**Benchtop liquid autosampler for gas chromatographs, 110 vials**

**Who and why**
- Small laboratories want to run samples overnight without someone injecting by hand.
- We sell through chromatography dealers, who fit the sampler to chromatographs already in use. Middle price: cost matters, but so does a tidy finish.

**What it must do**
- Hold 110 standard 2 mL vials (12 × 32 mm), lifted off together by hand; vials weigh up to 0.5 kg.
- Use a 10 µL syringe: 6.6 mm barrel, 51 mm needle, up to 60 mm plunger travel. The drive may lose 0.02 µL at a reversal.
- Hold at least four 10 mL wash vials (22.5 × 46 mm), with 5 mL usable from each.
- Move from sample vial to inlet in 5 s.
- Run from its own keys and display.

**What it fits**
- Four M5 screws, 277.5 mm apart sideways and 122 mm front to back, varying ±3 mm sideways.
- Inlet axis: 38 mm right of the right-hand screws, 36 mm in front of the front ones. Its nut's top is 20 mm above the mounting face and reaches 200 °C. Keep 35 mm round it free.
- The needle must go 35 mm below the nut's top.
- Mains 100–240 V through IEC 60320 C14; RS-232; isolated start and ready signals.

**Limits**
- Parked: 480 mm wide, 450 mm deep, 600 mm high. 10 kg, so one person can lift it.
- Needle point covered whenever it is out of a vial or inlet, also after a power cut.
- Spilt solvent must not reach the electrics.
- Syringe changed without removing covers.
- IEC 61010-1.

**Making it**
- 600 a year. We are a small instrument maker: metalwork and assembly, with outside toolmakers.
- Any tooling must be simple, with no moving side actions.

The designer's answer:

**Reaching 110 vials and one inlet**

The needle has to visit three kinds of place: 110 sample vials, the wash vials, and an inlet that I can't move. Start with the simplest machine, a needle on one swinging column. At a radius of 136 mm and 14 mm per vial, a full circle holds 2π × 136 / 14 = 61 vials, before any room for washing or the inlet. One swing isn't enough.

A flat rack under a gantry is the obvious alternative. Ten by eleven vials take only about 140 × 154 mm, less than a carousel. But the gantry needs two long horizontal slides above the solvents, with moving cables on both. A swinging column and a turning tray need the same number of motors, and both run on stock ball bearings. I take the column and the tray.

A single ring of 110 vials would be 490 mm across, wider than the whole machine may be. I put the vials in six rings instead, from 69.8 to 114.4 mm radius, on a tray 246 mm across. The needle's circle crosses every ring, so turning tray and column together reaches any vial. The tray's axis stands 204 mm left of the turret's, which leaves 204 − 123 − 75 = 6 mm between tray and column. The inlet lies 90° to the right on the needle's circle, and five vials for solvents and waste stand in front at 15° steps. The turret swings ±160°, and a rubber-ringed post stops it at 172°.

**A thin needle and a hot nut**

The needle is 0.47 mm thick. Free over 51 mm, it buckles at about π² × 193,000 × 0.0024 / 51² = 1.8 N. A guide half way cuts the longest free span to about 24 mm and raises that to nearly 8 N. So the syringe gets a sprung foot with a lower guide, and a middle guide that hangs on two long screws until the foot lifts it.

The foot slides up 42 mm. Its rim starts 2.5 mm below the needle's tip, so the needle can go 39.5 mm below the inlet's nut. In a funnel-capped wash vial it stops about 11 mm above the glass floor. That leaves π × 10.1² × 11 = 3.5 mL behind, so about 6.5 mL can be used.

Both guides are PTFE, which bears 260 °C and the solvents. Two springs press the foot down with 7.9 N at rest and 13.9 N at full stroke. The slide weighs about 7 N, so after a power cut the springs alone would bear it with only 0.9 N to spare. Spring tolerance can use that up and bare the needle, so the slide's motor has a spring-applied brake. Its 0.04 N m hold 0.04 × 14 × 2π / 0.045 = 78 N at the belt. Its hand release is reached from above with the cap off; a relay then shorts the motor and slows the fall.

The slide travels 267 mm. A screw of 10 mm lead would have to turn at 1,800 rpm for 300 mm/s; a belt that moves 45 mm a turn needs 400. I choose the belt. Its motor gives 0.3 N m, or 2π × 0.3 / 0.045 = 42 N before losses; I rate the drive at 40 N. Against the springs, and with the weight helping, about 33 N remains for the septum.

The carriage runs on two 8 mm ground shafts. The right one guides with two bushes; the left one only stops rotation, and floats sideways in slots. At full spring force the pitching moment is about 14 × 31 + 7 × 18 = 560 N mm, which bends the shaft enough to move the needle by up to about 0.2 mm at the inlet, if the shaft's ends can tilt. Bush play adds about 0.1 mm. The foot's cone and the guides' funnels absorb both.

The plunger has a 6 mm screw of 10 mm lead, with a preloaded nut. A leg lengthens its slider's hold on one rod, to limit rocking, and a thumb screw clamps the plunger's button. I estimate 0.05 mm of rocking at a reversal. With 54 mm for 10 µL, that is 0.01 µL. The end play of the screw's single ball bearing comes on top and isn't counted yet; if both together pass 0.108 mm, the bearing needs a preload spring.

**Turning without play or a trailing cable**

The turret's hollow spindle runs in two 6005 bearings 28 mm apart. If someone leans on the turret's top with 50 N, the upper bearing sees 50 × (540 − 44) / 28 = 890 N, well under its static rating of over 6 kN. The motor's 0.25 N m through 15 and 72 teeth gives 1.2 N m before losses. Taking 4 kg at 0.1 m, reaching 120°/s in 0.2 s needs about 0.4 N m.

The harness has 18 cores; 14 would serve motors and sensors, but not the brake and the window's switch. It goes up through the spindle and lies in four turns of 34 mm radius. Those 855 mm wind and unwind with the swing. A flat cable in a rolling loop serves the carriage.

The tray must lift off, yet return without play. Thirty V-notches under it settle on six pins in the hub, and a fin in an optical fork gives home. The tray's drive is rated at 0.4 N m at the hub; the loaded tray needs about 0.05 N m to start. Gravity alone holds the notches down. Two nylon rests under the rim stop the foot from tipping the tray.

**Metal inside, simple moulds outside**

At 600 a year, laser-cut aluminium suits the mounting plate, tray arm, chassis and end plates. Bearing parts are turned, with the second seat of each pair held true to the first. Carriage and sled are milled and anodised. The spine is an extruded channel; both ends are milled in one set-up, because they set the shafts upright.

Most visible parts are ABS, with main walls of about 2 to 2.6 mm. Every opening is laid out so that core and cavity part in one direction; holes that can't follow it are drilled later. One large tray mould would need 110 pocket cores. Ten equal sectors need one small mould with eleven, used 6,000 times a year. The turret's rear cover is heated and bent sheet, which saves a tall tool.

Solvent can run in where the column passes the deck. A gutter round the column's fixed skirt catches it there and sheds it at both sides, between the power supply behind and the main board in front. Shell and skirt are flame-retardant polypropylene, since the shell covers the mains parts and acetone would dissolve ABS. Their moulds are cut for that plastic's greater shrinkage.

The supply gives 3.75 A at 24 V. The four motor limits add to 3.35 A, the brake takes 0.2 A and the logic 0.15 A: 3.70 A. For that the slide's motor is limited to 1.4 A, which gives 68 N at its peak; 1.64 A would give 80 N, but overdraw the supply by 0.19 A. That is tight, though all four motors seldom pull together. The logic's share must be measured: the 5 V converter's full 1 A would take at least 0.21 A, 3.76 A in all, and the slide's limit would have to drop.

**Putting it together**

Tray arm, chassis and turret joint go on the mounting plate, then motors, belts, supply and main board. Skirt, shell and keypad follow. The carriage is built on the bench and threaded onto the shafts before the top plate closes the frame. The finished turret drops onto the spindle with four screws, and the rear cover, cap and tray go on last. With the tray off, all four mounting slots are open from above.

**Against the brief**

- **Vials and tray:** met; 110 places, lifted by one grip.
- **Syringe:** met; 65.4 mm of plunger travel. The reversal loss, 0.01 µL before the bearing's end play, is to be tested.
- **Wash vials:** met; four besides the waste vial, with about 6.5 mL or more usable in each.
- **Vial to inlet:** to be tested. Lift, longest swing and descent take 0.34 + 1.46 + 0.55 = 2.35 s, plus starts and stops.
- **Own keys and display:** met; eleven keys and two lines of text.
- **Mounting:** met; the slots allow ±4 mm sideways.
- **Inlet:** needle depth met, 39.5 mm. Free space met by the fixed parts; the nearest edge is 41 mm from the axis. At full depth, though, the plunger motor hangs 17 mm from the axis and only about 10 mm above the nut's top. That breaks into the 35 mm, so the free space is missed. Only the foot and syringe holder need to; the motor must move on top of the carriage. Its 58 mm and 20 mm for the coupling fit into the 90 mm that the slide can rise above its parked height, which only homing uses. The slide's home pin must then grow by about 78 mm; the layout is still to be drawn. The PTFE bears the nut's heat, but its creep isn't shown: 13.9 N on the rim's 24 mm² are 0.6 MPa, and after a power cut the brake can keep it pressed there. If it sinks in a trial, the rim must be wider. How warm the motor, foot and covers get is to be tested.
- **Mains and signals:** met; C14 inlet, RS-232 and an isolated port.
- **Size:** met; 436 mm wide, 407 mm deep without the mains plug, and 540 mm high. While injecting, the nose reaches 171 mm right of the turret's axis.
- **Mass:** about 9 kg by estimate; to be weighed.
- **Covered needle:** met; the tip rests 0.5 mm inside the guide. After a power cut the brake holds 78 N against the slide's estimated 7 N, which the springs' 7.9 N would bear with little to spare.
- **Spills:** missed at the keypad, elsewhere to be tested. ABS itself is marked by acetone and chlorinated solvents. I'd keep it on tray and turret for price and finish; the buyer is still to be asked. But acetone also dissolves it, and the wells reach over the main board: so shell and skirt are flame-retardant polypropylene, which shrinks more and looks duller. Bezel and keys are still ABS, in front of the wells, with 0.3 mm gaps round the keys over the keypad board. They need a plastic that withstands acetone, and a membrane behind the keys.
- **Syringe change:** to be tested. With the window up, 158 mm of its opening is clear, for a syringe 146 mm long. But the syringe must first rise 35 mm out of its guides, which at the parked height puts its top 18 mm too high. So the controller must lower the slide by about 25 mm before the window is opened.
- **IEC 61010-1:** to be tested. The window is held by a lock screw, and the STOP key cuts motor power in place of a separate emergency button. These are the points I expect to defend. A window without a switch I couldn't, so a magnet on it works a changeover switch inside the cover. Opening the window cuts power to all motors but the plunger's, which has to run up for a syringe change; meanwhile the brake holds the slide. How far the window rises before the switch opens is to be tested.
- **Tooling:** met in the layout, with no side actions.
- **Price:** not costed; parts, tools and assembly must be added up before release.

**A motor too near the inlet**

In the model that follows, the plunger motor still hangs under the carriage. Its place on top, with coupling, screw bearing, plunger sensor and the slide's home pin, must be settled before the turret's tools are ordered.

design.py (build123d, millimetres) builds the pieces and their assembly, and ends with product, the parts list, where each made piece names the folder of its shop programs. Its other words: bodies: what moves as one, the first standing still; joins: how the copies of a body hold; joints: a tree, each at 0 in the pose drawn; holds_by: the pair that keeps a setting, or hand, or load; stops: copies that meet at the end of a range; couples: gears, screws, belts and cables; followers: pushed along until they touch; springs: their two ends; cables: drawn only; order: each copy with the way it comes from, and how far; show: about six seconds of the product at work; comes_out: pulls right out; yearly: how many are made in a year; spec: the ratings, loads, sizes and flows of such a product; drives: what moves each axis; tools: tool points with their payload; unit: two parts of one bought reducer or screw; tolerances: datums, sizes and fits that matter, by piece. Part 1 of 4:

FILE: design.py
"""Rotating-turret liquid autosampler with a 110-place carousel.

The origin is on the floor under the turret's axis. The pieces of the needle slide are drawn from the needle's tip,
those of the keypad from the middle of its face, and those of the tray from the tray's axis.
"""

from functools import cache
from math import acos, asin, atan2, cos, degrees, dist, hypot, radians, sin, sqrt, tan

from build123d import *


UP, DOWN, FRONT, BACK, RIGHT, LEFT = (0, 0, 1), (0, 0, -1), (0, -1, 0), (0, 1, 0), (1, 0, 0), (-1, 0, 0)
STANDING, HANGING = (Align.CENTER, Align.CENTER, Align.MIN), (Align.CENTER, Align.CENTER, Align.MAX)
PITCH = {2.5: 0.45, 3: 0.5, 4: 0.7, 5: 0.8, 25: 1.5}
CLEAR = {2.5: 2.9, 3: 3.4, 4: 4.5, 5: 5.5}
CLINCH = {3: (4.2, 6.3, 1.5), 4: (5.4, 7.9, 2)}  # self-clinching nuts: hole, body, height


def polar(r, angle):
    return (r * cos(radians(angle)), r * sin(radians(angle)))


def ring_of(r, *angles):
    return [polar(r, a) for a in angles]


def turn_by(spot, angle):
    return polar(hypot(*spot), degrees(atan2(spot[1], spot[0])) + angle)


def pair(*spots):
    """Each spot and its twin across the middle plane."""
    return [(side * x, *rest) for x, *rest in spots for side in (-1, 1)]


def at_z(spots, z):
    return [(x, y, z) for x, y in spots]


def at_y(spots, y):
    return [(x, y, z) for x, z in spots]


def slope(angle):
    return tan(radians(angle))


# ---- Axes
needle_r = 136  # turret axis to needle
tray_x = -204
turret_swing = 160
slide_down, slide_up = 177, 90
plunger_stroke = 65.4
foot_stroke = 42  # the needle goes 40 into a wash vial, and draws 6.5 of its 10 mL
screw_lead = 10

# ---- Mouldings
wall, draft_angle = 2.4, 0.75
root_r = wall / 2  # the radius of inside corners between walls
boss_d, boss_pilot = 6, 2.3  # for 2.9 mm thread-forming screws
lead_in, press = 0.4, 0.02  # holes for dowels and bearings are so much under size

# ---- Mounting plate, tray arm and chassis
plate_t, arm_t, chassis_t = 7.94, 4.76, 3.04
edge_break = 0.4  # on the cut edges that a hand meets
plate_left, plate_right, plate_front, plate_rear = -190, 108.5, 28, 166
tongue_half, tongue_front, plate_corner = 76, -120, 5
plate_slots = [(x, y) for x in (98, plate_left + 10.5) for y in (36, 158)]
plate_slot = (13, 6)  # the four M5 screws of the chromatograph's mounting kit
edge_hole, edge_thread = (tongue_half, 9, plate_t / 2), 8  # M4, in the edge that faces the inlet
chassis_z = plate_t + arm_t
floor_z = chassis_z + chassis_t
chassis_rear, chassis_inset = 126, 4
spacer_spots = pair((86, 113), (81, 60), (68, -108))
foot_spots = pair((66, -210))
arm_half, arm_end_half, arm_right, arm_left = 36, 22, 40, -268
arm_foot = (tray_x - 26, 0)
vent_spots, vent = [(x, -89) for x in range(-30, 31, 12)], (40, 5)  # under the main board
earth_spot, clinch_hole = (70, 60), CLINCH[3][0]  # an M4 stud; the hole of an M3 clinch nut or standoff
belt_way = 26  # the chassis is notched for the tray's belt and pinion

# ---- Base shell
shell_z, shell_top = 16, 110
base_half, base_side_r, base_widest_y = 107.8, 1200, -10
base_front, base_front_r, base_front_corner = -241, 1200, 13
base_rear, base_rear_r, base_rear_corner = 135, 740, 4
deck_z, deck_r = 87, 520
hump_z, hump_r, hump_half, hump_lean = 106, 290, 57, 8
scallop_r = 124.3
ledge_z, ledge_x, ledge_r, ledge_blend = 62, 82, 282, 7
shell_edge, brow_blend = 2, 10
column_r, column_gap = 75, 0.5
pad_y, pad_end, pad_width, pad_depth, pad_blend = -133.5, (52, -124), 63, 0.8, 0.7
well_angles = [-90 + 15 * k for k in range(-2, 3)]
well_spots = ring_of(needle_r, *well_angles)
well_d, well_z = 23.4, 53  # 10 mL vials, 22.5 x 46
front_posts, front_post_h, front_recess = pair((65, -80)), 55, 11
rear_posts, rear_post_h, rear_recess = pair((72, 104)), 60, 12
rear_notch, belt_notch = (146, 44), (44, 12)

# ---- Keypad
panel_tilt = 60
panel = Plane((0, -215.8, 66.9), x_dir=RIGHT, z_dir=(0, -sin(radians(panel_tilt)), cos(radians(panel_tilt))))
bezel_top, bezel_corner, bezel_knee, bezel_bottom = 34, (87.4, 19), (81.5, -34.5), -45.3
bezel_top_round, bezel_knee_round, bezel_gap, bezel_rim, bezel_t = 2.5, 15, 0.25, 3, 2.2
recess_half, recess_side, recess_top, recess_bottom, recess_depth, recess_blend = 46.8, 17.1, 21.3, -19.3, 7, 1.5
gate_tab = (4, 3, 1.2)  # stays on the bezel's back
display_opening = (78, 15)
small_key_d, large_key_d, key_play, key_proud = 9.2, 14.2, 0.6, 3.5
small_keys = [(-68.5, 13), (-68.5, 0), (-68.5, -13), (68.5, 13), (61.3, 0), (75.7, 0), (68.5, -13)]
large_keys = [(x, -31) for x in (-27, -9, 9, 27)]
key_lug, key_post, small_lug_angle, large_lug_angle = (3, 2), (1.6, 2.2), 180, -90  # a lug between two posts keeps each key upright
lamp_spots, lamp = [(-55.5, 8.4 - 5.6 * k) for k in range(4)], (6, 3)
filter_size, filter_t = (88, 22), 1.5
board_t, switch_h, key_stroke, key_lash = 1.6, 5, 0.3, 0.35  # the lash keeps the tolerances from pressing a switch
keypad_w = -(recess_depth + 2 + filter_t)  # front of the keypad board
keypad_back = keypad_w - board_t
keypad_gap, seat_w, seat_x, seat_v = 3, -wall - 0.3, 83, (-2, 10)  # the bracket stands off the tracks; two tabs of the shell seat the bezel
bracket_w = keypad_back - keypad_gap
keypad_outline = [(-50, -37), (50, -37), (76, -28), (82, -8), (82, 17), (24, 29), (-24, 29), (-82, 17), (-82, -8), (-76, -28)]
keypad_window = (80, 17)
display_spots, display_size, display_gap = pair((54, 14.5), (54, -14.5)), (116, 37), 9  # 20 x 2 module, holes 108 x 29
bracket_spots = pair((42, -27))
bracket_t, bracket_bend, bracket_half, bracket_top, bracket_web, bracket_end = 1.9, 2, 48, -22, -39, -191.5
bracket_feet = pair((36, -196.5))

# ---- Rear panel and supply
rear_t, rear_bend, rear_half, rear_h, rear_foot = 1.52, 1.6, 78, 48, 16
rear_screws = pair((69, 116))
inlet_spot, inlet_cut, inlet_pitch = (38, 24), (47.5, 27.5), 57  # IEC 60320 C14 with fuses and switch
port_spots, port_cut, port_pitch, port_hole = [(-46, 15), (-46, 33)], (19.6, 11.4), 25, 3.1  # D-sub, shell size E
rear_vents, rear_vent = [(x, 24) for x in (-22, -16, -10, -4)], (26, 3)
inlet_screws = [(inlet_spot[0] + s * inlet_pitch / 2, inlet_spot[1]) for s in (-1, 1)]
port_screws = [(x + s * port_pitch / 2, z) for x, z in port_spots for s in (-1, 1)]
supply_spot, supply_size, supply_post = (0, 58.5), (109, 52, 33.5), 10  # beside the inlet, and far from the solvents
supply_holes, supply_terminal, supply_z = pair((49, -20), (49, 20)), (49.5, 4), floor_z + supply_post
supply_screws = [(supply_spot[0] + x, supply_spot[1] + y) for x, y in supply_holes]

# ---- Boards and their sockets, each (ways, x, y, angle)
standoff_h = 8
main_spot, main_size = (0, -89), (116, 90)
main_holes = pair((53.5, 40.5), (53.5, -40.5))
main_screws = [(main_spot[0] + x, main_spot[1] + y) for x, y in main_holes]
main_sockets = {"J1": (2, -52, -26, 90), "J2": (6, -14.5, 39.5, 0), "J3": (6, -37, 39.5, 0), "J4": (3, -52, 27, 90),
                "J5": (18, 20, 10, 0), "J6": (20, 22, -38, 0), "J7": (3, 52, -8, 90), "J8": (6, 52, 14, 90)}
power_pins = (3.96, 1.7)  # JST VH: pitch and hole
keypad_sockets = {"J1": (20, 0, 23.5, 180), "J2": (6, -62, -23, 0)}
turret_board_z, turret_board_size, turret_board_post = 240, (42, 90), 10  # its standoffs are flush on the slide's side
turret_board_holes = pair((15, 40), (15, -40))
turret_sockets = {"J1": (18, 0, -28, 0), "J2": (8, 0, 0, 0), "J3": (8, 0, 28, 0), "J4": (3, -9, 14, 0), "J5": (3, 9, -14, 0), "J6": (3, -9, -14, 0)}
carriage_board_spot, carriage_board_size, carriage_board_gap = (-27, 196), (28, 64), 3
carriage_board_holes, carriage_board_notch = [(-7, 24), (-7, -24)], (4, 9)  # the flat cable's clamp stands in the notch
carriage_sockets = {"J1": (8, 8, 21, 90), "J2": (6, -8, -12, 90), "J3": (3, -8, 13, 90), "J4": (3, -8, 1, 90)}

# ---- Belt drives, HTD 3M
belt_pitch, belt_w, belt_t = 3, 6, 1.2
pinion_teeth, turret_teeth, tray_teeth = 15, 72, 60
pulley_w, pinion_flange_d, pinion_hub_h, wheel_w = 7, 17.4, 5.5, 8
turret_belt_z, tray_belt_z = 92, 19
turret_motor_y, tray_motor_x = 100.5, -53.3
motor_d, motor_len, motor_pitch, motor_boss, motor_shaft = 26, 56, 20, 10, (6, 20)
motor_slide = 3  # to tension the belt
motor_plate_size, motor_post_h = (28, 56), 16
motor_posts = [(0, -22), (0, 22)]
guard_t, guard_bend, guard_half, guard_h, guard_ends, guard_r = 1.21, 1.3, 48.5, 11, (-212, -96), 40  # covers the tray's belt when the tray is off
guard_spots, guard_post = [(-159, -13), (-159, 13), (-105, 0)], 11
guard_keyhole = [size + 4.5 for size in plate_slot]  # passes screw, washer and key to the mounting slot below

# ---- Turret joint
turret_bearing = (25, 47, 12, 32)  # 6005: bore, outside, width, inner ring
housing_d, housing_top, housing_flange_d, housing_flange_t = 60, 78, 82, 6
housing_spigot_d, housing_spigot_h, housing_land_d = 56, 7, 41
lower_bearing_z, upper_bearing_z = 38, housing_top - turret_bearing[2]
housing_screws = ring_of(35.5, 45, 135, 225, 315)
sunk_head, harness_slot = (11.2, 3.1), (16, 28.5)  # ISO 10642 M5; the harness is laid into the slot from below, with its plug on
bridge_screws = ring_of(26.75, 45, 135, 225, 315)
bridge_hub_r, bridge_tail, bridge_arm, bridge_reach = 33, (60, 121), 16, 71.5
bridge_top = housing_top + chassis_t
skirt_angles = (0, 120, 240)  # the bridge's arms leave the screws below them free
skirt_screws = ring_of(66, *skirt_angles)
skirt_top, skirt_tab, skirt_wall, skirt_draft = 113, 12, 2.6, 0.6
gutter_r, gutter_t, gutter_h, gutter_end = 82, 2, 5.5, 26  # catches what runs in round the column, and sheds it at both sides, clear of supply and main board
gutter_z, gutter_arch = deck_z - wall - 1 - gutter_h, (18, 96.5, 48)  # it falls as the deck does; over the belt it arches: half width, height, slope
spindle_end, spindle_bore, spindle_shoulder_d, spindle_seat_d, spindle_flange_d = 29, 16, 30, 32, 56
spindle_spigot_d, spindle_spigot_h, spindle_relief = 30, 5, 3
spindle_screws, spindle_dowel = pair((20, 9), (20, -9)), (0, 22)
stop_r, home_r, stop_post, lock_nut_h = 63, 46, (4.3, 8, 25), 9  # the stop meets at 172 degrees each way
lock_screw, lock_screw_z, lock_key_d = 6, lower_bearing_z - 5, 6  # the nut's M5 set screw, and the hole in the housing's front by which it is tightened
harness_d, clip_reach, clip_rise, clip_tab = 6, 8, 4.2, 2.4
coil_r, coil_pitch, coil_turns = 34, 7.5, 4  # 1.1 m of harness lies between the two clips, and takes 145 degrees a metre
lower_clip_spot, upper_clip_spot, upper_clip_post = (66, -26), (0, coil_r + clip_reach), 50

# ---- Turret frame
end_t = 9.53
bottom_z, top_z = 113.5, 476
bottom_top, top_top = bottom_z + end_t, top_z + end_t
band_r, fork_y, fork_half, fork_root = 74.7, -118, 24.2, -90
bottom_windows, bottom_window_d = pair((49, 4)), 36
top_nose_y, top_window, top_window_d = -132, (0, 12), 92
spine_half, spine_y, spine_depth, spine_web, spine_flange, spine_boss = 32, -74, 32, 3, 2.5, 8.6
spine_screws, spine_dowels = pair((27.5, -69), (27.5, -46.5)), pair((27.5, -57.75))
spine_port, dowel_depth = 3.3, 9
dowel_slot = (5, 4.06)  # the second dowel only stops the plate turning
shaft_d, shaft_spots, shaft_seat = 8, pair((31, -105)), 4
shaft_slot = (shaft_d + 0.8, shaft_d + 0.03)  # the right shaft guides; the left one takes its distance from the carriage
buffer_size, head_room = (12, 8), (17, 8)  # the plunger sensor's screws enter the top plate when the buffers give
slide_belt_y, slide_motor_z, idler_z = -87, 458, 135.5
slide_motor_d, slide_motor_len, slide_motor_boss, slide_motor_shaft = 32, 125, 16, (6, 20)  # the last 30 are its brake; the hand release, which isn't drawn, lies under the top plate's opening
slide_motor_holes = ring_of(13, 45, 135, 225, 315)
idler_slot = (8.5, CLEAR[4])
cap_post, cap_post_h = (0, -122), 50

# ---- Turret covers
nose_y, nose_r, nose_half, nose_corner = -162.8, 190, 33, 4
nose_centre = nose_y + nose_r
nose_side_y = nose_centre - sqrt(nose_r**2 - nose_half**2)
cover_edge = (66.5, -51)
nose_lean = degrees(atan2(cover_edge[0] - nose_half, cover_edge[1] - nose_side_y))
cover_z, cover_top = 116.5, top_top + wall
shelf_x, shelf_y, cover_screws = 39.5, -84, pair((44, -92))
lug_seat_y, lug_draft = -97, 0.6  # the lower lugs touch the bottom plate only round their screws
upper_lug_z = top_z - 4.5  # these lugs slide on the tips of their screws, so the cover is free to grow
opening_w, opening_z, opening_top, opening_corner = 52.6, 151, 324, 4
trim_h, trim_proud, trim_inset, trim_lip = 4.5, 0.3, 3.7, 2
rear_cover_t, rear_cover_from, rear_cover_flat, rear_cover_bend, rear_cover_flange = 2, -38, 2.2, 2, 5.6
rear_cover_notch = (18, 13)  # ends at this angle; depth
rear_cover_angles, rear_cover_z = (45, 135), top_z + end_t / 2
top_plate_r = column_r - rear_cover_t - 0.05
cover_dowels = ring_of(column_r - rear_cover_t - 2.1, 20, 90, 160)
cap_z, cap_top, cap_r, cap_edge = cover_top + 0.6, top_top + cap_post_h + wall, 700, 3
cap_rib_angles, cap_rib_y = (45, 90, 135), -72
badge_half, badge_t, badge_h, badge_gap = 25.6, 1, 47.5, 0.8
window_t, window_half, window_z, window_h = 1.5, 29.6, 148, 182
window_r = nose_r - wall - 0.3
window_switch, window_switch_z = (7, 6, 23), 123  # half width, thickness, height; it clears the plunger's lock by 2.4
window_magnet, window_magnet_z = (5, 3, 8), window_z + 0.5  # hidden behind the pull
pull_half, pull_top, pull_side, pull_low, pull_proud, pull_r, pull_lean = 28.8, 158.4, 152.2, 143, 8, 95, 14
crescent_half, crescent_lean = 25.6, 28
pull_wall, pull_boss = 1.8, 6.4
window_lock_z, window_lock_hole, window_lock_len, window_lock_turns = 148, 2.8, 6, 6  # a set screw in the pull enters the cover; so many turns of a key free the window
pull_screws = pair((14, opening_z + pull_boss / 2))
pull_lip = (22, 0.2, 1.6)  # closes the gap to the window, and is the upper stop
window_stroke = opening_top - pull_top + pull_lip[1]
rail_z, rail_len, rail_x, rail_rib = 140, 344, 26.8, 1.4
felt_z, felt_size, felt_squeeze = 322, (3, 2, 8), 0.7  # 0.4 of it is left when the window lies on the cover: it slides with 6 to 13 N

# ---- Needle slide, from the needle's tip
needle_z = 146
barrel_d, barrel_z, barrel_top, syringe_flange = 6.6, 51, 134, (11, 3)  # 10 uL syringe, 51 mm needle
needle_d, button, button_z = 0.47, (7, 3), 143
frame_y, frame_back, frame_z, frame_top, frame_half = 16, 40, 108, 232, 23
column_half, column_z, frame_bar, frame_opening_half, frame_corner = 39, 162, 8, 15.5, 4.2
bush_size = (shaft_d + 0.04, 10, 12)  # two on the right shaft, one on the left
bush_spots = [(x, y + needle_r) for x, y in shaft_spots]
lead_y, lead_d, nut_size, nut_pitch = 28, 6, (10, 16), 1  # the nut screws into the slider, M10 x 1
nut_nose = (9, 5)  # its slit nose is sprung onto the screw
keeper_spot, keeper = (6, lead_y - 6), (3.2, 9, 0.8)  # a washer holds the bearing down
lead_bearing = (5, 11, 5, 6.9)  # 685
guide_rod_d, guide_rods = 4, pair((10.5, lead_y))
plunger_motor_d, plunger_motor_len, plunger_motor_boss, plunger_motor_shaft = 22, 58, 10, (4, 20)
plunger_motor_holes = [(0, -8), (0, 8)]
plunger_motor_screws = [(x, lead_y + y) for x, y in plunger_motor_holes]
coupling_size, coupling_z = (10, 14), 122
slider_half, slider_y, slider_back, slider_z, slider_h = 15, 9, 39, 138, 18
slider_nose, slider_pocket, slider_slit = (22, -10), (10, 10, 15), 3.5  # the slit takes plungers up to the 3.26 of a 500 uL syringe
slider_leg, slider_boss = (8.5, 12, 17.5), 3  # the leg doubles its hold on the right rod: it rocks 0.05 at the button
lock_len, lock_round, lock_tongue, lock_play = 21, 1.8, (3, 8.7), (0.2, 0.4)
thumb_screw = (12, 2.5, 12)  # DIN 653 M3; it clamps tongue and button to the floor of the pocket
sled_y, sled_half, sled_z, sled_top, sled_notch = 10, 27.5, 82, 147, (32, 11)
sled_screws, sled_dowels = pair((19.3, 112), (19.3, 130)), pair((19.3, 121))
pin_d, pin_len, pin_depth, pin_slot = 3, 10, 5, (4, 3.06)  # the dowels of sled and holder; one of each pair stands in a slot
ear_size, ear_levels, ear_front = (8.5, 6), (87, 141), -5  # the heads of the hanger screws rise past the lower ears, and fall back clear of them
rod_d, rod_spots, rod_z, rod_len = 4, pair((23, 0)), 2, 168
rod_bush, rod_bush_flange = (4.04, 5.5, 6), (9.5, 0.75)  # springs and blocks bear on the flanges
holder_z, holder_top, holder_half, holder_head, holder_bar = 67, barrel_top - syringe_flange[1], 9.5, (24, 13), (36, 11)
holder_tail_z, holder_tail_y = rod_z + foot_stroke + 1, 7  # its back ends above the highest place of the needle bush
holder_recess, holder_floor, holder_screws = (15, 80, 116), 5.5, [(0, 94), (0, 110)]
holder_dowels = [(0, 124), (0, 87)]
clamp_size, clamp_z, clamp_t, clamp_below, clamp_slot = (26, 17), 125, 3.04, 5, (10, 3.2)
pad_size, pad_squeeze = (6, 8, 1), 0.3  # rubber between clamp and glass
clamp_screws = pair((8.5, clamp_z))
hanger_spots, hanger_len = pair((15, 3)), 50
guide_size, guide_z, guide_y = (36, 11.5, 6), 28, 0.75
guide_funnel, funnel_apex = (7.2, 118), 0.5  # drilled nearly through: the barrel's nose sinks into it
barrel_nose = (barrel_d - 2, 1.5)
guide_stroke = barrel_z - barrel_nose[0] / 2 / slope(guide_funnel[1] / 2) - funnel_apex - guide_z
foot_size, foot_z, foot_end_r, foot_back = (13, 4.76), rod_z, 3.3, (10, 2.6)  # its back falls away to pass the shell at the outer pockets
bush_boss, bush_spigot, bush_z, needle_hole = 15.5, 8, -0.5, 0.8
bush_cone = (11.6, 14.5, 2)  # floor, mouth and depth: it centres the cap of a 12 mm vial
spring_size = (0.5, 5.6, 57, 134)  # wire, outside, coils, free length: the two press with 7.9 to 13.9 N; without power the slide's brake bears its weight
regulator_size, regulator_front, regulator_screw_z, regulator_pin_z = (7.938, 11.112, 33), -7, 4, 28.5
regulator_z = sled_top + rod_bush_flange[1]
rod_flat, rod_flats = 0.5, [(foot_z + foot_size[1] / 2 - 1.4, foot_z + foot_size[1] / 2 + 1.4), (148.5, 157)]  # set screws clock each rod to the foot, and its block to the rod
belt_block_size, belt_block_z = (17.462, 19.05, 22), 182
belt_block_screws = [(20, belt_block_z + 4), (20, belt_block_z + 18)]
belt_plate_screws = [(55.5, belt_block_z + 7.5), (55.5, belt_block_z + 14.5)]
belt_plate_t, belt_squeeze, tooth_slot, clamped_teeth = 1.9, 0.15, (6.6, 1.8), 5
sensor_w, sensor_t, sensor_len, sensor_pitch, sensor_reach = 13.4, 6, 16, 8, 10.5  # holes to beam
angle_sensor_h, angle_sensor_foot, angle_sensor_reach = 12, 4, 6.5
plunger_flag, slide_flag = (-11, 12.5), (20, 36.5)
touch_flag = (rod_spots[1][0], regulator_z + regulator_pin_z)

# ---- Flat cable: it hangs in a rolling loop beside the spine, between a clamp on the spine and one on the carriage
flat_t, flat_squeeze = 0.8, 0.15
cable_block_w, cable_block_h, cable_rebate, cable_clamp_t = 15.875, 16, 10.5, 3.04
cable_screws = [(-3.2, s * 4.5) for s in (-1, 1)]  # from the spine's side, and from the block's middle
spine_block_z, spine_block_deep, carriage_block_z, carriage_block_deep = 300, 19.05, 194, 7.938
loop_z = 237  # the middle of its bend: 222 of cable hang free, and at each end of travel both legs still have a straight length

# ---- Tray, from its axis
tray_r, tray_z, sector_t, sector_inner_r, sector_count, sector_gap = 123, 63, 2.2, 50, 10, 0.3
tray_phase = -61.4
pocket_d, pocket_depth, pocket_wall, pocket_mouth = 12.4, 17, 1.4, 0.7  # 2 mL vials, 12 x 32
pocket_blend, pocket_root = 1, pocket_wall / 2  # the tubes blend into each other and the rim, and into the top
pocket_rings = [(114.4, -13.2), (100.8, -9.8), (88.6, -4.5), (78.8, 3.1), (72.2, 13.2), (69.8, 25)]  # a row curves much as the needle's arc does
pocket_rows = [(0, 6), (11.9, 2), (21.9, 3)]  # turned by; pockets
pocket_spots = [polar(r, a + turn) for turn, count in pocket_rows for r, a in pocket_rings[:count]]
seam = [(tray_r + 2, -18), (108, -18), (99, -16.2), (86, -11.1), (74, -4.2), (66, -2.7), (sector_inner_r - 2, -2.7)]
sector_screw, sector_peg, peg_d = polar(90, 8), polar(62, 4.5), 3
sector_mark, mark_size = (113.5, 15.3), (6, 1, 0.3)  # the index mark beside each seam
dish_r, dish_z, dish_top, dome_r = 121, 25.5, 41, 38
collar_r, collar_t, collar_ring, collar_top = 57.5, 2.2, (39.5, 43, 42), 76.5
grip_r, grip_top, grip_notch, grip_screws = 38.4, 96, (51, 90), [(0, -30), (0, 30)]
vee_count, vee_angle, vee_z, vee_apex = 30, 60, 29.7, 36  # a ring of notches under the dish seats itself on the hub's pins
drive_angles, drive_pin, drive_reach = range(30, 360, 60), (4, 10), 39
tray_rests = [(tray_x + x, y) for x, y in ring_of(dish_r - wall / 2, -35, 0)]  # under the rim, along the needle's arc: the empty tray bears 20 N there before it tips
tray_rest_gap = 0.2  # set by their screws
sprue_room = 8  # for the stub under the collar
tray_bearing = (12, 28, 8, 17.1)  # 6001
wave_spring = (13, 17, 3.7)  # as fitted; the upper inner ring floats under it, so the axle's screw doesn't load the balls
hub_z, hub_seat_d, hub_flange_d, hub_top, hub_nose_d, hub_land_d = tray_belt_z - wheel_w / 2, 34, 69, 54, 36, 24
hub_flange_z, hub_shoulder = tray_belt_z + wheel_w / 2, 36
hub_screws, hub_lead_in, socket_lead_in = ring_of(22.5, 60, 180, 300), (2, 3.5), (1.2, 2)
axle_flange_d, axle_shoulder_d, axle_spigot, axle_flange_t = 24, 16, (8, 4), 2
tray_flag_r, tray_flag_z, tray_flag_angle, tray_sensor_gap = 50, 27.5, 20, 8


def tip_r(teeth):
    """Outside radius of a 3M pulley."""
    return teeth * belt_pitch / radians(360) - 0.38


def sensor_holes(x, y):
    return [(x + s * sensor_pitch / 2, y) for s in (-1, 1)]


def nose_x(y, inset=0.0):
    """Half the width of the nose at y."""
    return nose_half + (y - nose_side_y) * slope(nose_lean) - inset / cos(radians(nose_lean))


tray_sensor = (tray_x - tray_flag_r, 0)
tray_sensor_screws = sensor_holes(tray_sensor[0], angle_sensor_reach)
turret_sensor_screws = [(-angle_sensor_reach, home_r + s * sensor_pitch / 2) for s in (-1, 1)]
slide_sensor = (slide_flag[0], slide_flag[1] - needle_r)
slide_sensor_screws = sensor_holes(slide_sensor[0], slide_sensor[1] + sensor_reach)
plunger_sensor_screws = sensor_holes(plunger_flag[0], plunger_flag[1] + sensor_reach)
touch_sensor_screws = sensor_holes(touch_flag[0], touch_flag[1] - sensor_reach)
turret_motor_posts = [(y, turret_motor_y + x) for x, y in motor_posts]
tray_motor_holes = [(0, -motor_pitch / 2), (0, motor_pitch / 2)]
tray_motor_posts = [(tray_motor_x + x, y) for x, y in motor_posts]
slide_motor_screws = [(x, slide_motor_z + z) for x, z in slide_motor_holes]
turret_board_screws = [(x, turret_board_z + z) for x, z in turret_board_holes]
drive_z = vee_apex - drive_pin[0] / 2 / sin(radians(vee_angle / 2))
carriage_board_screws = [(carriage_board_spot[0] - x, carriage_board_spot[1] + z) for x, z in carriage_board_holes]
carriage_block_screws = [(x - spine_half, carriage_block_z + z) for x, z in cable_screws]
spine_block_screws = [(spine_dowels[0][1] - spine_y - spine_depth, z) for _, z in cable_screws]
sector_angles = [tray_phase + k * 360 / sector_count for k in range(sector_count)]
belt_face_x = tip_r(pinion_teeth)


# ---- Features that many pieces share

def seat(point, way=UP):
    """A place on a face that looks that way."""
    return Location(Plane(point, z_dir=way))


def holes(points, way, d, depth):
    with Locations(*[seat(p, way) for p in points]):
        Cylinder(d / 2, depth, align=HANGING, mode=Mode.SUBTRACT)


def lead_ins(points, way, d):
    with Locations(*[seat(p, way) for p in points]):
        Cone(d / 2, d / 2 + 2 * lead_in, 2 * lead_in, mode=Mode.SUBTRACT)


def fitted(points, way, d, depth):
    """Holes for pins, bushes and bearings, with a lead-in."""
    holes(points, way, d, depth)
    lead_ins(points, way, d)


def slot_at(point, way, along, size):
    with BuildSketch(Plane(point, x_dir=along, z_dir=way)) as slot:
        SlotOverall(*size)
    return slot.sketch


def fitted_slot(point, way, along, size, depth):
    """A slot that holds a pin or shaft one way only, with a lead-in."""
    extrude(slot_at(point, way, along, size), -depth, mode=Mode.SUBTRACT)
    loft([slot_at(Vector(point) + Vector(way) * s * lead_in, way, along, [v + (1 + s) * 2 * lead_in for v in size]) for s in (-1, 1)], ruled=True, mode=Mode.SUBTRACT)


def tapped(points, way, d, depth):
    """Blind threads, drilled three pitches deeper."""
    holes(points, way, d, depth)
    holes(points, way, d - PITCH[d], depth + 3 * PITCH[d])


def pilots(points, way, depth, d=boss_pilot):
    """Cored holes for thread-forming screws, with draft."""
    with Locations(*[seat(p, way) for p in points]):
        Cone(d / 2 + 0.05 - depth * slope(0.6), d / 2 + 0.05, depth, align=HANGING, mode=Mode.SUBTRACT)


def block(x, y, z, mode=Mode.ADD):
    """A box between two values on each axis."""
    with Locations((min(x), min(y), min(z))):
        Box(abs(x[1] - x[0]), abs(y[1] - y[0]), abs(z[1] - z[0]), align=Align.MIN, mode=mode)


def posts(spots, r, z0, z1, lean=0.0, mode=Mode.ADD):
    """Round posts from z0, where their radius is r, up to z1; they widen upward by lean."""
    with Locations(*at_z(spots, z0)):
        if lean:
            Cone(r, r + (z1 - z0) * slope(lean), z1 - z0, align=STANDING, mode=mode)
        else:
            Cylinder(r, z1 - z0, align=STANDING, mode=mode)


def outline(points, plane=Plane.XY):
    """A closed outline; a third number rounds that corner."""
    with BuildSketch(plane) as sketch:
        corners = [p[:2] for p in points]
        area = sum(a[0] * b[1] - a[1] * b[0] for a, b in zip(corners, corners[1:] + corners[:1]))
        Polygon(*(corners if area > 0 else corners[::-1]), align=None)
        for x, y, *r in points:
            if r:
                fillet(sketch.vertices().sort_by_distance((x, y, 0))[0], r[0])
    return sketch.sketch


def symmetric(half):
    """The right half of an outline, and its mirror image."""
    return half + [(-x, *rest) for x, *rest in reversed(half)]


def turned(profile, mode=Mode.ADD):
    """Revolves a profile of (radius, z) about z."""
    revolve(outline(profile, Plane.XZ), Axis.Z, mode=mode)


def across(y):
    """The x-z plane at y; it looks to the front."""
    return Plane.XZ.offset(-y)


def notch(width, height, plane, depth):
    """A window that is open below and widens that way, as the mould needs it."""
    with BuildPart() as cutter:
        flare = (height + 2) * slope(3)
        extrude(outline(symmetric([(width / 2 + flare, -2), (width / 2, height, 2)]), plane), depth)
    return cutter.part


# ---- Base: shell, keypad and skirt

def base_plan(inset):
    with BuildSketch() as plan:
        with Locations((base_side_r - base_half, base_widest_y)):
            Circle(base_side_r - inset)
        for centre, r in (((base_half - base_side_r, base_widest_y), base_side_r), ((0, base_front + base_front_r), base_front_r), ((0, base_rear - base_rear_r), base_rear_r)):
            with Locations(centre):
                Circle(r - inset, mode=Mode.INTERSECT)
        fillet(plan.vertices().group_by(Axis.Y)[0], base_front_corner - inset)
        fillet(plan.vertices().group_by(Axis.Y)[-1], max(base_rear_corner - inset, 3))
    return plan.sketch


def bezel_outline(grow, plane=Plane.XY):
    (x0, y0), (x1, y1) = bezel_corner, bezel_knee
    with BuildSketch(plane) as sketch:
        with BuildLine():
            ThreePointArc((x0, y0), (0, bezel_top), (-x0, y0))
            Line((-x0, y0), (-x1, y1))
            ThreePointArc((-x1, y1), (0, bezel_bottom), (x1, y1))
            Line((x1, y1), (x0, y0))
        make_face()
        fillet(sketch.vertices().group_by(Axis.Y)[0], bezel_knee_round)
        fillet(sketch.vertices().group_by(Axis.Y)[-1], bezel_top_round)
        if grow:
            offset(amount=grow)
    return sketch.sketch


def crown(top, r, half, lean, y, foot=0):
    """An upright section under an arc, with sides that lean in."""
    with BuildSketch(across(y)) as section:
        with Locations(Location((0, top - r), -90)):
            Circle(r)
        add(outline(symmetric([(half + (deck_z - foot) * slope(lean), foot), (half - (top + 5 - deck_z) * slope(lean), top + 5)])), mode=Mode.INTERSECT)
    return section.sketch


def wash_pad(inset):
    """The shallow recess round the wash wells."""
    with BuildPart() as pad:
        with BuildSketch(Plane.XY.offset(ledge_z)):
            with BuildLine():
                arc = ThreePointArc((-pad_end[0], pad_end[1]), (0, pad_y), pad_end)
            SlotArc(arc.edge(), pad_width + 2 * inset)
        extrude(amount=shell_top - ledge_z)
        extrude(crown(deck_z - pad_depth - inset, deck_r - inset, 2 * base_half, 0, 0), -base_front, mode=Mode.SUBTRACT)
    return pad.part


def creases(part):
    """The edges at which two faces meet at an angle."""
    normals = {}
    for face in part.faces():
        for edge in face.edges():
            normals.setdefault(edge, []).append(face.normal_at(edge @ 0.5))
    return ShapeList(edge for edge, n in normals.items() if n[0].get_angle(n[-1]) > 3)


@cache
def base_form(inset):
    """The base as one solid, inset under its skin. The edges of the shell's outside and of its hollow are rounded."""
    edge_r = {0: shell_edge, wall: root_r}.get(inset)
    with BuildPart() as roof:
        extrude(crown(deck_z - inset, deck_r - inset, 2 * base_half, 0, base_rear + 10), base_rear - base_front + 20)
        extrude(crown(hump_z - inset, hump_r - inset, hump_half - inset, hump_lean, base_rear + 10), base_rear + 10)
        along = roof.edges().filter_by(Axis.Y).filter_by_position(Axis.X, -hump_half - 3, hump_half + 3).group_by(Axis.Z)
        fillet(along[-1], 4.5 - inset)
        fillet(roof.edges().filter_by(Axis.Y).filter_by_position(Axis.X, -hump_half - 3, hump_half + 3).group_by(Axis.Z)[0], 4 + inset)
        rise = bezel_top - bezel_corner[1]
        brow_r = (bezel_corner[0] ** 2 + rise**2) / (2 * rise)
        with BuildSketch(panel.offset(2)):
            with Locations(Location((0, bezel_top - brow_r), -90)):
                Circle(brow_r + bezel_rim - inset)
            Rectangle(2 * base_half, 90, mode=Mode.INTERSECT)
        extrude(amount=-45)
    with BuildPart() as form:
        below = 1 if inset else 0
        extrude(Pos(0, 0, shell_z - below) * base_plan(inset), shell_top - shell_z)
        draft(form.faces().sort_by(Axis.Z)[1:-1], Plane.XY.offset(shell_z), draft_angle)
        add(roof.part, mode=Mode.INTERSECT)
        split(bisect_by=panel.offset(-inset), keep=Keep.BOTTOM)
        posts(pair((tray_x, 0)), scallop_r + inset, shell_z - 2, shell_top, draft_angle, Mode.SUBTRACT)
        for side in (-1, 1):
            axis = side * (ledge_x + ledge_r)
            rim = [(0, ledge_z - inset), (ledge_r + inset, ledge_z - inset, ledge_blend + inset), (ledge_r + inset + 2, shell_top), (0, shell_top)]
            revolve(outline([(axis + side * r, *rest) for r, *rest in rim], Plane.XZ), Axis((axis, 0, 0), UP), mode=Mode.SUBTRACT)
        if edge_r:
            fillet(creases(form.part).filter_by(lambda e: e.center().Y < pad_y - pad_width / 2 and abs(e.center().X) < 1).sort_by(Axis.Y)[-1], brow_blend + inset)
            edges = creases(form.part).filter_by(lambda e: e.bounding_box().max.Z > shell_z + 1 and hypot(e.center().X, e.center().Y) > column_r)
            fillet(edges.filter_by(lambda e: not inset or panel.to_local_coords(e @ 0.5).Z < seat_w), edge_r)  # inside, the keypad's opening leaves no wall to blend into
        add(wash_pad(inset), mode=Mode.SUBTRACT)
        if not inset:
            fillet(form.edges(Select.NEW).filter_by(lambda e: hypot(e.center().X, e.center().Z - deck_z + deck_r) > deck_r - 0.01), pad_blend)
        with BuildPart(mode=Mode.PRIVATE) as cups:
            posts(well_spots, well_d / 2 + 0.8 * inset, well_z - 0.8 * inset, shell_top, 0.5)
            fillet(cups.edges().group_by(Axis.Z)[0], root_r + 0.8 * inset)
            for spots, d, h in ((front_posts, front_recess, front_post_h), (rear_posts, rear_recess, rear_post_h)):
                posts(spots, d / 2 + 0.8 * inset, floor_z + h + wall - inset, deck_z + 1, 1)
                if not inset:
                    fillet(cups.edges(Select.LAST).group_by(Axis.Z)[0], root_r)
        add(cups.part, mode=Mode.SUBTRACT)
        if inset == wall:
            fillet(form.edges(Select.NEW), root_r)
    return form.part


@cache
def shell_windows():
    """The ways through the shell that its core forms: column, rear panel and tray belt."""
    with BuildPart() as column:
        posts([(0, 0)], column_r + column_gap + 0.45, deck_z - 14, hump_z + 2, -draft_angle)
    rear = notch(*rear_notch, across(base_rear + 60).shift_origin((0, base_rear + 60, shell_z)), 72)
    belt = notch(*belt_notch, Plane((tray_x / 2 - 70, 0, shell_z), x_dir=BACK, z_dir=RIGHT), 102)
    return column.part, rear, belt


def bezel_seat(side):
    """A tab behind the keypad's opening; its upper end leans as the mould needs it."""
    (low, high), far = seat_v, bezel_corner[0] + 1.5
    faces = ((0.1 - wall, seat_x, high), (seat_w - wall, seat_x + 0.4, high - (wall + 0.4) * slope(panel_tilt + 2)))
    with BuildPart() as tab:
        loft([outline([(side * x, low), (side * far, low), (side * far, top), (side * x, top)], panel.offset(w)) for w, x, top in faces], ruled=True)
    return tab.part


@cache
def make_base_shell():
    with BuildPart() as shell:
        add(base_form(0))
        add(base_form(wall), mode=Mode.SUBTRACT)
        add(list(shell_windows()), mode=Mode.SUBTRACT)
        add([bezel_seat(side) for side in (-1, 1)])
        extrude(bezel_outline(bezel_gap, panel.offset(1)), seat_w - 1, mode=Mode.SUBTRACT)
        holes(at_z(front_posts + rear_posts, deck_z), UP, CLEAR[4], 25)
    return shell.part


def display_recess(grow, sunk):
    """The funnel that leads to the display."""
    x, side = recess_half + grow, recess_side + grow
    a, b = display_opening[0] / 2 + grow, display_opening[1] / 2 + grow
    with BuildPart() as funnel:
        with BuildSketch(Plane.XY.offset(-sunk)) as mouth:
            with BuildLine():
                ThreePointArc((x, side), (0, recess_top + grow), (-x, side))
                Line((-x, side), (-x, -side))
                ThreePointArc((-x, -side), (0, recess_bottom - grow), (x, -side))
                Line((x, -side), (x, side))
            make_face()
            fillet(mouth.vertices(), 2 + grow)
        with BuildSketch(Plane.XY.offset(-recess_depth - sunk)):
            RectangleRounded(2 * a, 2 * b, 1 + grow)
        loft(ruled=True)
    return funnel.part


@cache
def make_bezel():
    with BuildPart() as bezel:
        extrude(bezel_outline(0), -bezel_t)
        add(display_recess(1.2, 2))
        add(display_recess(0, 0), mode=Mode.SUBTRACT)
        fillet(bezel.faces().filter_by(Plane.XY).sort_by(Axis.Z)[-1].inner_wires()[0].edges(), recess_blend)
        with BuildSketch():
            RectangleRounded(*display_opening, 1)
            with Locations(*lamp_spots):
                Rectangle(lamp[0] + 0.3, lamp[1] + 0.3)
        extrude(amount=keypad_w, mode=Mode.SUBTRACT)
        holes(at_z(small_keys, 0), UP, small_key_d + key_play, bezel_t)
        holes(at_z(large_keys, 0), UP, large_key_d + key_play, bezel_t)
        block((-gate_tab[0] / 2, gate_tab[0] / 2), (bezel_bottom + 0.02, bezel_bottom + gate_tab[1]), (-bezel_t - gate_tab[2], -bezel_t))
        for side in (-1, 1):
            block((side * (seat_x + 0.3), side * (seat_x + 2.1)), (seat_v[0] + 2, seat_v[1] - 2), (seat_w, -bezel_t))
        for spots, d, angle in ((small_keys, small_key_d, small_lug_angle), (large_keys, large_key_d, large_lug_angle)):
            astride = [turn_by((d / 2 + key_lug[0] - 0.7, s * (key_lug[1] + key_post[0] + 0.4) / 2), angle) for s in (-1, 1)]
            posts([(x + a, y + b) for x, y in spots for a, b in astride], key_post[0] / 2, -bezel_t - key_post[1], -bezel_t)
        posts(display_spots + bracket_spots, boss_d / 2 - 0.2, keypad_w, -bezel_t, 1)
        pilots(at_z(display_spots + bracket_spots, keypad_w), DOWN, -keypad_w - bezel_t - 0.1)
    return bezel.part


def key(d, lug_angle):
    """A hollow key with a flange behind the bezel and a stem on its switch."""
    r, flange, stem = d / 2, -bezel_t - key_lash, keypad_w + switch_h
    with BuildPart() as cap:
        turned([(0, stem), (1.1, stem), (1.25, key_proud - 1.6), (r - 1.4, key_proud - 1.6), (r - 1.25, flange - 1.1), (r + 1.1, flange - 1.1),
                (r + 1.1, flange), (r, flange), (r - 0.1, key_proud, 1.2), (0, key_proud)])
        with BuildSketch(Plane.XY.offset(flange)):
            with PolarLocations(r + key_lug[0] / 2, 1, lug_angle):
                Rectangle(*key_lug)
        extrude(amount=-1.1)
    return cap.part


@cache
def make_small_key():
    return key(small_key_d, small_lug_angle)


@cache
def make_large_key():
    return key(large_key_d, large_lug_angle)


@cache
def make_light_guide():
    """Stands astride its lamp; its shoulders lie behind the bezel."""
    x, high = lamp[0] / 2, -keypad_w
    with BuildPart() as guide:
        extrude(outline(symmetric([(1.8, 1.5), (1.8, 0), (x + 1.5, 0), (x + 1.5, high - bezel_t - 0.05), (x, high - bezel_t - 0.05), (x, high)])), lamp[1])
    return guide.part


@cache
def make_display_filter():
    with BuildPart() as pane:
        with BuildSketch():
            RectangleRounded(*filter_size, 2)
        extrude(amount=filter_t)
    return pane.part


def under_gutter(rise=0):
    """All that lies under the gutter, or under a level so far above it."""
    half, z, angle = gutter_arch
    reach = 2 * gutter_r
    with BuildPart() as room:
        extrude(crown(gutter_z + rise, deck_r + rise, reach, 0, reach), 2 * reach)
        x, top = half + rise * slope(angle / 2), z + rise
        extrude(outline(symmetric([(x + top / slope(angle), 0), (x, top, 2 + rise)]), across(0)), -reach)
    return room.part


def skirt_r(r, z, way=-1):
    """A radius that holds at the bridge's top, with its draft at z."""
    return (r + way * (z - bridge_top) * slope(skirt_draft), z)


@cache
def make_skirt():
    """The fixed ring under the turret. Its foot is a gutter, which lies under the shell's seam."""
    low, bore = gutter_z - 10, column_r - skirt_wall
    ends = (low, skirt_top)
    with BuildPart() as channel:
        turned([skirt_r(column_r, z) for z in ends] + [skirt_r(gutter_r - gutter_t, z, 1) for z in ends[::-1]])
        add(under_gutter(gutter_t), mode=Mode.SUBTRACT)
        fillet(creases(channel.part).filter_by(lambda e: e.length > gutter_r - column_r and e.center().Z < skirt_top - 1), gutter_t / 2)
    with BuildPart() as skirt:
        turned([(column_r - 1, z) for z in ends] + [skirt_r(gutter_r, z) for z in ends[::-1]])
        add(under_gutter(gutter_h), mode=Mode.INTERSECT)
        add(channel.part, mode=Mode.SUBTRACT)
        extrude(outline(symmetric([skirt_r(gutter_end, z, 1) for z in ends]), Plane.YZ), gutter_r + 1, both=True, mode=Mode.SUBTRACT)
        turned([skirt_r(column_r, z) for z in ends] + [skirt_r(bore, skirt_top, 1), (bore, bridge_top), skirt_r(bore, low)])
        add(under_gutter(), mode=Mode.SUBTRACT)
        with BuildSketch(Plane.XY.offset(bridge_top)):
            with PolarLocations(column_r - 7.5, len(skirt_angles), skirt_angles[0]):
                RectangleRounded(14, skirt_tab, 2)
        extrude(amount=wall)
        fillet(skirt.edges(Select.NEW).group_by(Axis.Z)[-1], root_r)
        holes(at_z(skirt_screws, bridge_top + wall), UP, CLEAR[3], wall)
    return skirt.part

# ---- Turret covers

def nose_plan(inset, rear, z=0.0):
    """The outline of the nose, from its crowned front back to y = rear."""
    with BuildSketch(Plane.XY.offset(z)) as plan:
        add(outline(symmetric([(nose_x(nose_y - 5, inset), nose_y - 5), (nose_x(rear, inset), rear)])))
        with Locations((0, nose_centre)):
            Circle(nose_r - inset, mode=Mode.INTERSECT)
        fillet(plan.vertices().group_by(Axis.Y)[0], max(nose_corner - inset, 0.8))
    return plan.sketch


def front_arc(r0, r1, half, z):
    """A strip between two radii about the centre of the nose's crown, cut square at its ends."""
    spread = asin(half / r1)
    with BuildSketch(Plane.XY.offset(z)) as strip:
        with BuildLine():
            arcs = [ThreePointArc((-r * sin(spread), nose_centre - r * cos(spread)), (0, nose_centre - r), (r * sin(spread), nose_centre - r * cos(spread))) for r in (r0, r1)]
            Line(arcs[0] @ 0, arcs[1] @ 0)
            Line(arcs[0] @ 1, arcs[1] @ 1)
        make_face()
    return strip.sketch


def shelf(side, z):
    """The corner web by which the trim is screwed to the bottom plate."""
    corners = [(shelf_x, shelf_y), (nose_x(shelf_y, wall), shelf_y), (nose_x(fork_y, wall), fork_y), (shelf_x, fork_y)]
    return outline([(side * x, y) for x, y in corners], Plane.XY.offset(z))


def on_crown(r, x):
    return (x, nose_centre - sqrt(r * r - x * x))


rail_face_r, rail_land_x = window_r - window_t - felt_size[1] + felt_squeeze, window_half + 0.5
rail_tip, rail_root = on_crown(rail_face_r, rail_x), on_crown(rail_face_r, rail_land_x)[1]
rail_heel = (nose_x(rail_root + 8, wall), rail_root + 8)
rail_section = [rail_tip, (rail_land_x, rail_root), (nose_x(rail_root, wall), rail_root), rail_heel, (rail_heel[0] - 2, rail_heel[1]), (rail_x, rail_tip[1] + 2.5)]
lug_levels = (0, upper_lug_z - cover_z)
lug_root_y = nose_side_y + (shelf_x - nose_x(nose_side_y, wall)) / slope(nose_lean) - 2
lug_rise = (cover_screws[0][1] - lug_root_y) * slope(lug_draft)


def lug_end(y, z):
    """A section of a lug, which thins toward the back."""
    x, top, bottom = shelf_x - (shelf_y - y) * slope(lug_draft), z + wall + (lug_seat_y + 2 - y) * slope(lug_draft), z + (y - lug_root_y) * slope(lug_draft)
    return outline([(x, bottom), (column_r, bottom), (column_r, top), (x, top)], across(y))


def cover_fixings():
    """In each corner two lugs for the screws, three ribs on which the window's rail lies, and a ledge on which it stands."""
    ribs = [(rail_root, z) for z in (rail_z + 20, felt_z, rail_z + rail_len - 20)] + [(rail_root + 2, rail_z - rail_rib)]
    with BuildPart() as fixings:
        for z in lug_levels:
            loft([lug_end(y, z) for y in (lug_root_y, shelf_y)], ruled=True)
        for y, z in ribs:
            block((rail_land_x, column_r), (nose_y, y), (z - cover_z, z - cover_z + rail_rib))
        mirror(about=Plane.YZ)
        extrude(nose_plan(wall / 2, cover_edge[1]), cover_top - cover_z, mode=Mode.INTERSECT)
    return fixings.part


@cache
def make_front_cover(drilled=True):
    h = cover_top - cover_z
    with BuildPart() as cover:
        extrude(nose_plan(0, cover_edge[1]), h)
        extrude(nose_plan(wall, cover_edge[1] + 1), h, mode=Mode.SUBTRACT)
        with BuildSketch(across(nose_y + 8)):
            with Locations((0, (opening_z + opening_top) / 2 - cover_z)):
                RectangleRounded(opening_w, opening_top - opening_z, opening_corner)
        extrude(amount=10, mode=Mode.SUBTRACT)
        holes([(0, nose_y - 1, window_lock_z - cover_z)], FRONT, window_lock_hole, wall + 2)
        add(cover_fixings())
        fillet(cover.edges(Select.NEW).filter_by(lambda e: e.length > shelf_y - fork_y and e.center().Z > wall / 2), root_r)  # the lugs' roots
        for z in lug_levels if drilled else ():
            holes(at_z(cover_screws, z + wall + 1), UP, CLEAR[3], wall + 1)
    return cover.part


@cache
def make_trim():
    """The blue edge under the nose; z = 0 is its top, where the cover stands."""
    with BuildPart() as trim:
        loft([nose_plan(-trim_proud, cover_edge[1]), nose_plan(0, cover_edge[1] - 0.3, -trim_h)], ruled=True)
        loft([nose_plan(trim_inset, cover_edge[1] + 1), nose_plan(trim_inset - 0.2, cover_edge[1] + 1, -trim_h)], ruled=True, mode=Mode.SUBTRACT)
        extrude([*shelf(-1, 0).faces(), *shelf(1, 0).faces()], -wall)
        posts(cover_screws, boss_d / 2, 0, lug_rise - 0.03)
        holes(at_z(cover_screws, lug_rise), UP, CLEAR[3], wall + lug_rise)
        extrude(front_arc(nose_r - trim_inset + 0.1, nose_r - wall - 0.15, 24, 0), trim_lip)
    return trim.part


@cache
def make_rear_cover():
    """Sheet that is heated and bent over one form: round the column, with a flange at each edge that meets the front cover."""
    t, r, bend, flat = rear_cover_t, column_r, rear_cover_bend, rear_cover_flat
    h = cover_top - bottom_top
    edge = Rot(0, 0, rear_cover_from)
    with BuildPart() as cover:
        with BuildSketch():
            with BuildLine():
                arcs = [ThreePointArc(polar(k, rear_cover_from), (0, k), polar(k, 180 - rear_cover_from)) for k in (r, r - t)]
                Line(arcs[0] @ 0, arcs[1] @ 0)
                Line(arcs[0] @ 1, arcs[1] @ 1)
            make_face()
            tip = r + bend + rear_cover_flange
            flange = edge * outline([(r, 0), (r - t, 0), (r - t, -flat - bend - t, bend + t), (tip, -flat - bend - t), (tip, -flat - bend), (r, -flat - bend, bend)])
            add(flange)
            mirror(flange, Plane.YZ)
        extrude(amount=h)
        angle, depth = rear_cover_notch
        extrude(outline([(0, 0), polar(2 * r, angle), (2 * r, -2 * r), (-2 * r, -2 * r), polar(2 * r, 180 - angle)], Plane.XY.offset(h - depth)), depth, mode=Mode.SUBTRACT)
        for a in rear_cover_angles:
            holes([(*polar(r + 1, a), rear_cover_z - bottom_top)], (*polar(1, a), 0), CLEAR[3], t + 2)
    return cover.part


def cap_plan(inset, z):
    """Nose and column in one outline."""
    knee = (nose_x(cover_edge[1], inset), cover_edge[1])
    r = column_r - inset
    touch = polar(r, degrees(atan2(knee[1], knee[0]) + acos(r / hypot(*knee))))
    front = nose_centre - sqrt((nose_r - inset) ** 2 - nose_x(nose_side_y + inset, inset) ** 2)
    corner = (nose_x(front, inset), front)
    with BuildSketch(Plane.XY.offset(z)) as plan:
        with BuildLine():
            ThreePointArc((-corner[0], front), (0, nose_y + inset), corner)
            Polyline(corner, knee, touch)
            ThreePointArc(touch, (0, r), (-touch[0], touch[1]))
            Polyline((-touch[0], touch[1]), (-knee[0], knee[1]), (-corner[0], front))
        make_face()
        fillet(plan.vertices().group_by(Axis.Y)[1], 250)
        fillet(plan.vertices().group_by(Axis.Y)[0], nose_corner + 1 - inset)
    return plan.sketch


@cache
def cap_form(inset):
    h = cap_top - cap_z
    with BuildPart() as form:
        extrude(cap_plan(inset, -1 if inset else 0), h + 3, taper=draft_angle)
        extrude(crown(h - inset, cap_r - inset, 2 * column_r, 0, column_r + 5, -2), column_r - nose_y + 10, mode=Mode.INTERSECT)
        fillet(form.faces().sort_by(Axis.Z)[-1].edges(), max(cap_edge - inset, root_r))
    return form.part


badge_place = Pos(0, nose_y + badge_t, 0) * Rot(-draft_angle, 0, 0) * Pos(0, -nose_y - badge_t, 0)


@cache
def make_cap():
    h, drop = cap_top - cap_z, cap_z - top_top
    ribs = [(polar(column_r, a), a) for a in cap_rib_angles] + [((s * nose_x(cap_rib_y), cap_rib_y), 90 - s * (90 + nose_lean)) for s in (-1, 1)]
    with BuildPart() as cap:
        add(cap_form(0))
        add(cap_form(wall), mode=Mode.SUBTRACT)
        for spot, angle in ribs:  # they stand on the top plate, inside the covers
            place = Pos(*spot) * Rot(0, 0, angle)
            with BuildPart(mode=Mode.PRIVATE) as rib:
                for z, size in ((-drop, (5, 1)), (h, (7, 2))):
                    with BuildSketch(Plane(place * Pos(-wall - 2.7, 0, z))):
                        Rectangle(*size)
                loft(ruled=True)
                extrude(crown(h - wall / 2, cap_r, 2 * column_r, 0, column_r + 5, -5), column_r - nose_y, mode=Mode.INTERSECT)
            add(rib.part)
        extrude(badge_place * front_arc(nose_r - badge_t, nose_r + 2, badge_half + badge_gap, -1), h + 3, mode=Mode.SUBTRACT)
        holes([(*cap_post, h)], UP, CLEAR[3], wall + 1)
    return cap.part


@cache
def make_badge():
    with BuildPart() as badge:
        extrude(front_arc(nose_r - badge_t, nose_r, badge_half, 0), badge_h)
    return badge.part


@cache
def make_window():
    with BuildPart() as window:
        extrude(front_arc(window_r - window_t, window_r, window_half, 0), window_h)
        for x, z in pull_screws:
            holes([(x, nose_y, z - window_z)], FRONT, 2.6, 8)
    return window.part


@cache
def make_bonded(size, r):
    """The window's switch or magnet, bonded behind a face of radius r and drawn to its curve."""
    half, t, h = size
    with BuildPart() as part:
        extrude(front_arc(r - t, r, half, 0), h)
    return part.part


def pull_face(inset):
    """Trims to the crowned front of the bar, and to the crescent that leans back under it."""
    crease = pull_top - pull_side
    for y, z, lean in ((0, 0, pull_lean), (crease * slope(pull_lean), -crease, crescent_lean)):
        with Locations(Pos(0, nose_y - pull_proud + y, z) * Rot(lean, 0, 0) * Pos(0, pull_r, 0)):
            Cylinder(pull_r - inset, 60, rotation=(0, 0, 90), mode=Mode.INTERSECT)


@cache
def pull_form(inset):
    side, low, half, horn = pull_side - pull_top + inset, pull_low - pull_top + inset, pull_half - inset, crescent_half - inset / 2
    with BuildPart() as form:
        with BuildSketch(across(nose_y + 2.5)):
            with BuildLine():
                Polyline((-horn, side), (-half, side), (-half, -inset), (half, -inset), (half, side), (horn, side))
                ThreePointArc((-horn, side), (0, low), (horn, side))
            make_face()
        extrude(amount=pull_proud + 4, taper=1)
        pull_face(inset)
    return form.part


@cache
def make_pull(lock_hole=2.5):
    """The window's handle; its two bosses run in the cover's opening, and a third holds the lock screw. z = 0 is its top."""
    root = nose_y - pull_proud
    bosses, lock = [(x, root, z - pull_top) for x, z in pull_screws], [(0, root, window_lock_z - pull_top)]
    with BuildPart() as pull:
        add(pull_form(0))
        add(pull_form(pull_wall), mode=Mode.SUBTRACT)
        with Locations(seat(lock[0], BACK)):
            Cone(pull_boss / 2 - 0.3, pull_boss / 2 - 0.3 - 10 * slope(0.6), 10, align=STANDING)
        posts([(0, nose_centre)], nose_r + 0.3, -20, 1, mode=Mode.SUBTRACT)
        with Locations(*[seat(p, BACK) for p in bosses]):
            Cone(pull_boss / 2 + 8 * slope(0.6), pull_boss / 2 - 5 * slope(0.6), 13, align=STANDING)
        block((-pull_lip[0], pull_lip[0]), (nose_y - 2, nose_y + 5), (-pull_lip[1], -pull_lip[2]))
        pull_face(0)
        posts([(0, nose_centre)], window_r, -20, 1, mode=Mode.SUBTRACT)
        pilots([(x, y + 12, z) for x, y, z in bosses], BACK, 7.5, 1.8)
        holes(lock, FRONT, lock_hole, pull_proud + 1)
    return pull.part


@cache
def make_window_rail():
    """Bonded to the cover's side, on its ribs; its felt presses the window's edge forward. The left one is the right one upside down."""
    with BuildPart() as rail:
        extrude(outline(rail_section), rail_len / 2, both=True)
    return rail.part


@cache
def make_felt():
    """A short piece, at a height where the window is both shut and open."""
    w, t, length = felt_size
    a, b = rail_section[0], Vector(rail_section[0]) + (Vector(rail_section[1]) - Vector(rail_section[0])).normalized() * w
    with BuildPart() as felt:
        extrude(outline([a, (b.X, b.Y), (b.X + 0.2, b.Y - t), (a[0] + 0.2, a[1] - t)]), length / 2, both=True)
    return felt.part


# ---- Tray

def sector_plan(z):
    """Between two seams, which follow the rows of pockets."""
    step = 360 / sector_count
    edges = [[polar(r, a + turn + side * degrees(sector_gap / 2 / r)) for r, a in seam] for turn, side in ((0, 1), (step, -1))]
    with BuildSketch(Plane.XY.offset(z)) as plan:
        with BuildLine():
            for points in edges:
                Spline(*points)
            Polyline(edges[0][0], (1.5 * tray_r, 0), edges[1][0])
            Line(edges[0][-1], edges[1][-1])
        make_face()
    return plan.sketch


@cache
def make_tray_sector():
    """One tenth of the tray with its eleven pockets; z = 0 is its top."""
    h, tube = tray_z - dish_top, pocket_d / 2 + pocket_wall
    lean = h * slope(0.6)
    with BuildPart() as sector:
        turned([(sector_inner_r, 0), (tray_r - lean, 0, 0.8), (tray_r, 0.2 - h), (tray_r - sector_t, 0.2 - h), (tray_r - sector_t - lean, -sector_t), (sector_inner_r, -sector_t)])
        with BuildSketch(Plane.XY.offset(-pocket_depth)):
            for k, a in enumerate(pocket_spots):
                for b in pocket_spots[k + 1:]:
                    if 2 * tube < dist(a, b) < 2 * tube + 1.5:
                        with Locations(Location(((a[0] + b[0]) / 2, (a[1] + b[1]) / 2), degrees(atan2(b[1] - a[1], b[0] - a[0])))):
                            Rectangle(4, 5)
        extrude(amount=pocket_depth - 1, taper=-0.6)
        for spot in pocket_spots:
            posts([spot], tube, -pocket_depth, -1, 0.6)
        posts([sector_screw], boss_d / 2 - 0.2, -h, -1, 0.6)
        posts([sector_peg], 2, -h, -1, 0.6)
        fillet(creases(sector.part).filter_by(lambda e: e.bounding_box().size.Z > sector_t), pocket_blend)
        roots = sector.edges().filter_by_position(Axis.Z, -sector_t - 0.01, -sector_t + 0.01)
        fillet(roots.filter_by(lambda e: hypot((e @ 0).X, (e @ 0).Y) > sector_inner_r + 1), pocket_root)
        extrude(sector_plan(1), h + 2, dir=DOWN, mode=Mode.INTERSECT)
        posts(pocket_spots, pocket_d / 2 - 0.15, -pocket_depth - 0.1, 0.1, 0.6, Mode.SUBTRACT)
        posts(pocket_spots, pocket_d / 2 - 0.2, -pocket_mouth, 0.1, 45, Mode.SUBTRACT)
        pilots([(*sector_screw, -h)], DOWN, h - 2 * sector_t)
        posts([sector_peg], peg_d / 2, -h - wall, -h)
        with BuildSketch():
            with PolarLocations(sector_mark[0], 1, sector_mark[1]):
                SlotOverall(*mark_size[:2], rotation=90)
        extrude(amount=-mark_size[2], mode=Mode.SUBTRACT)
    return sector.part
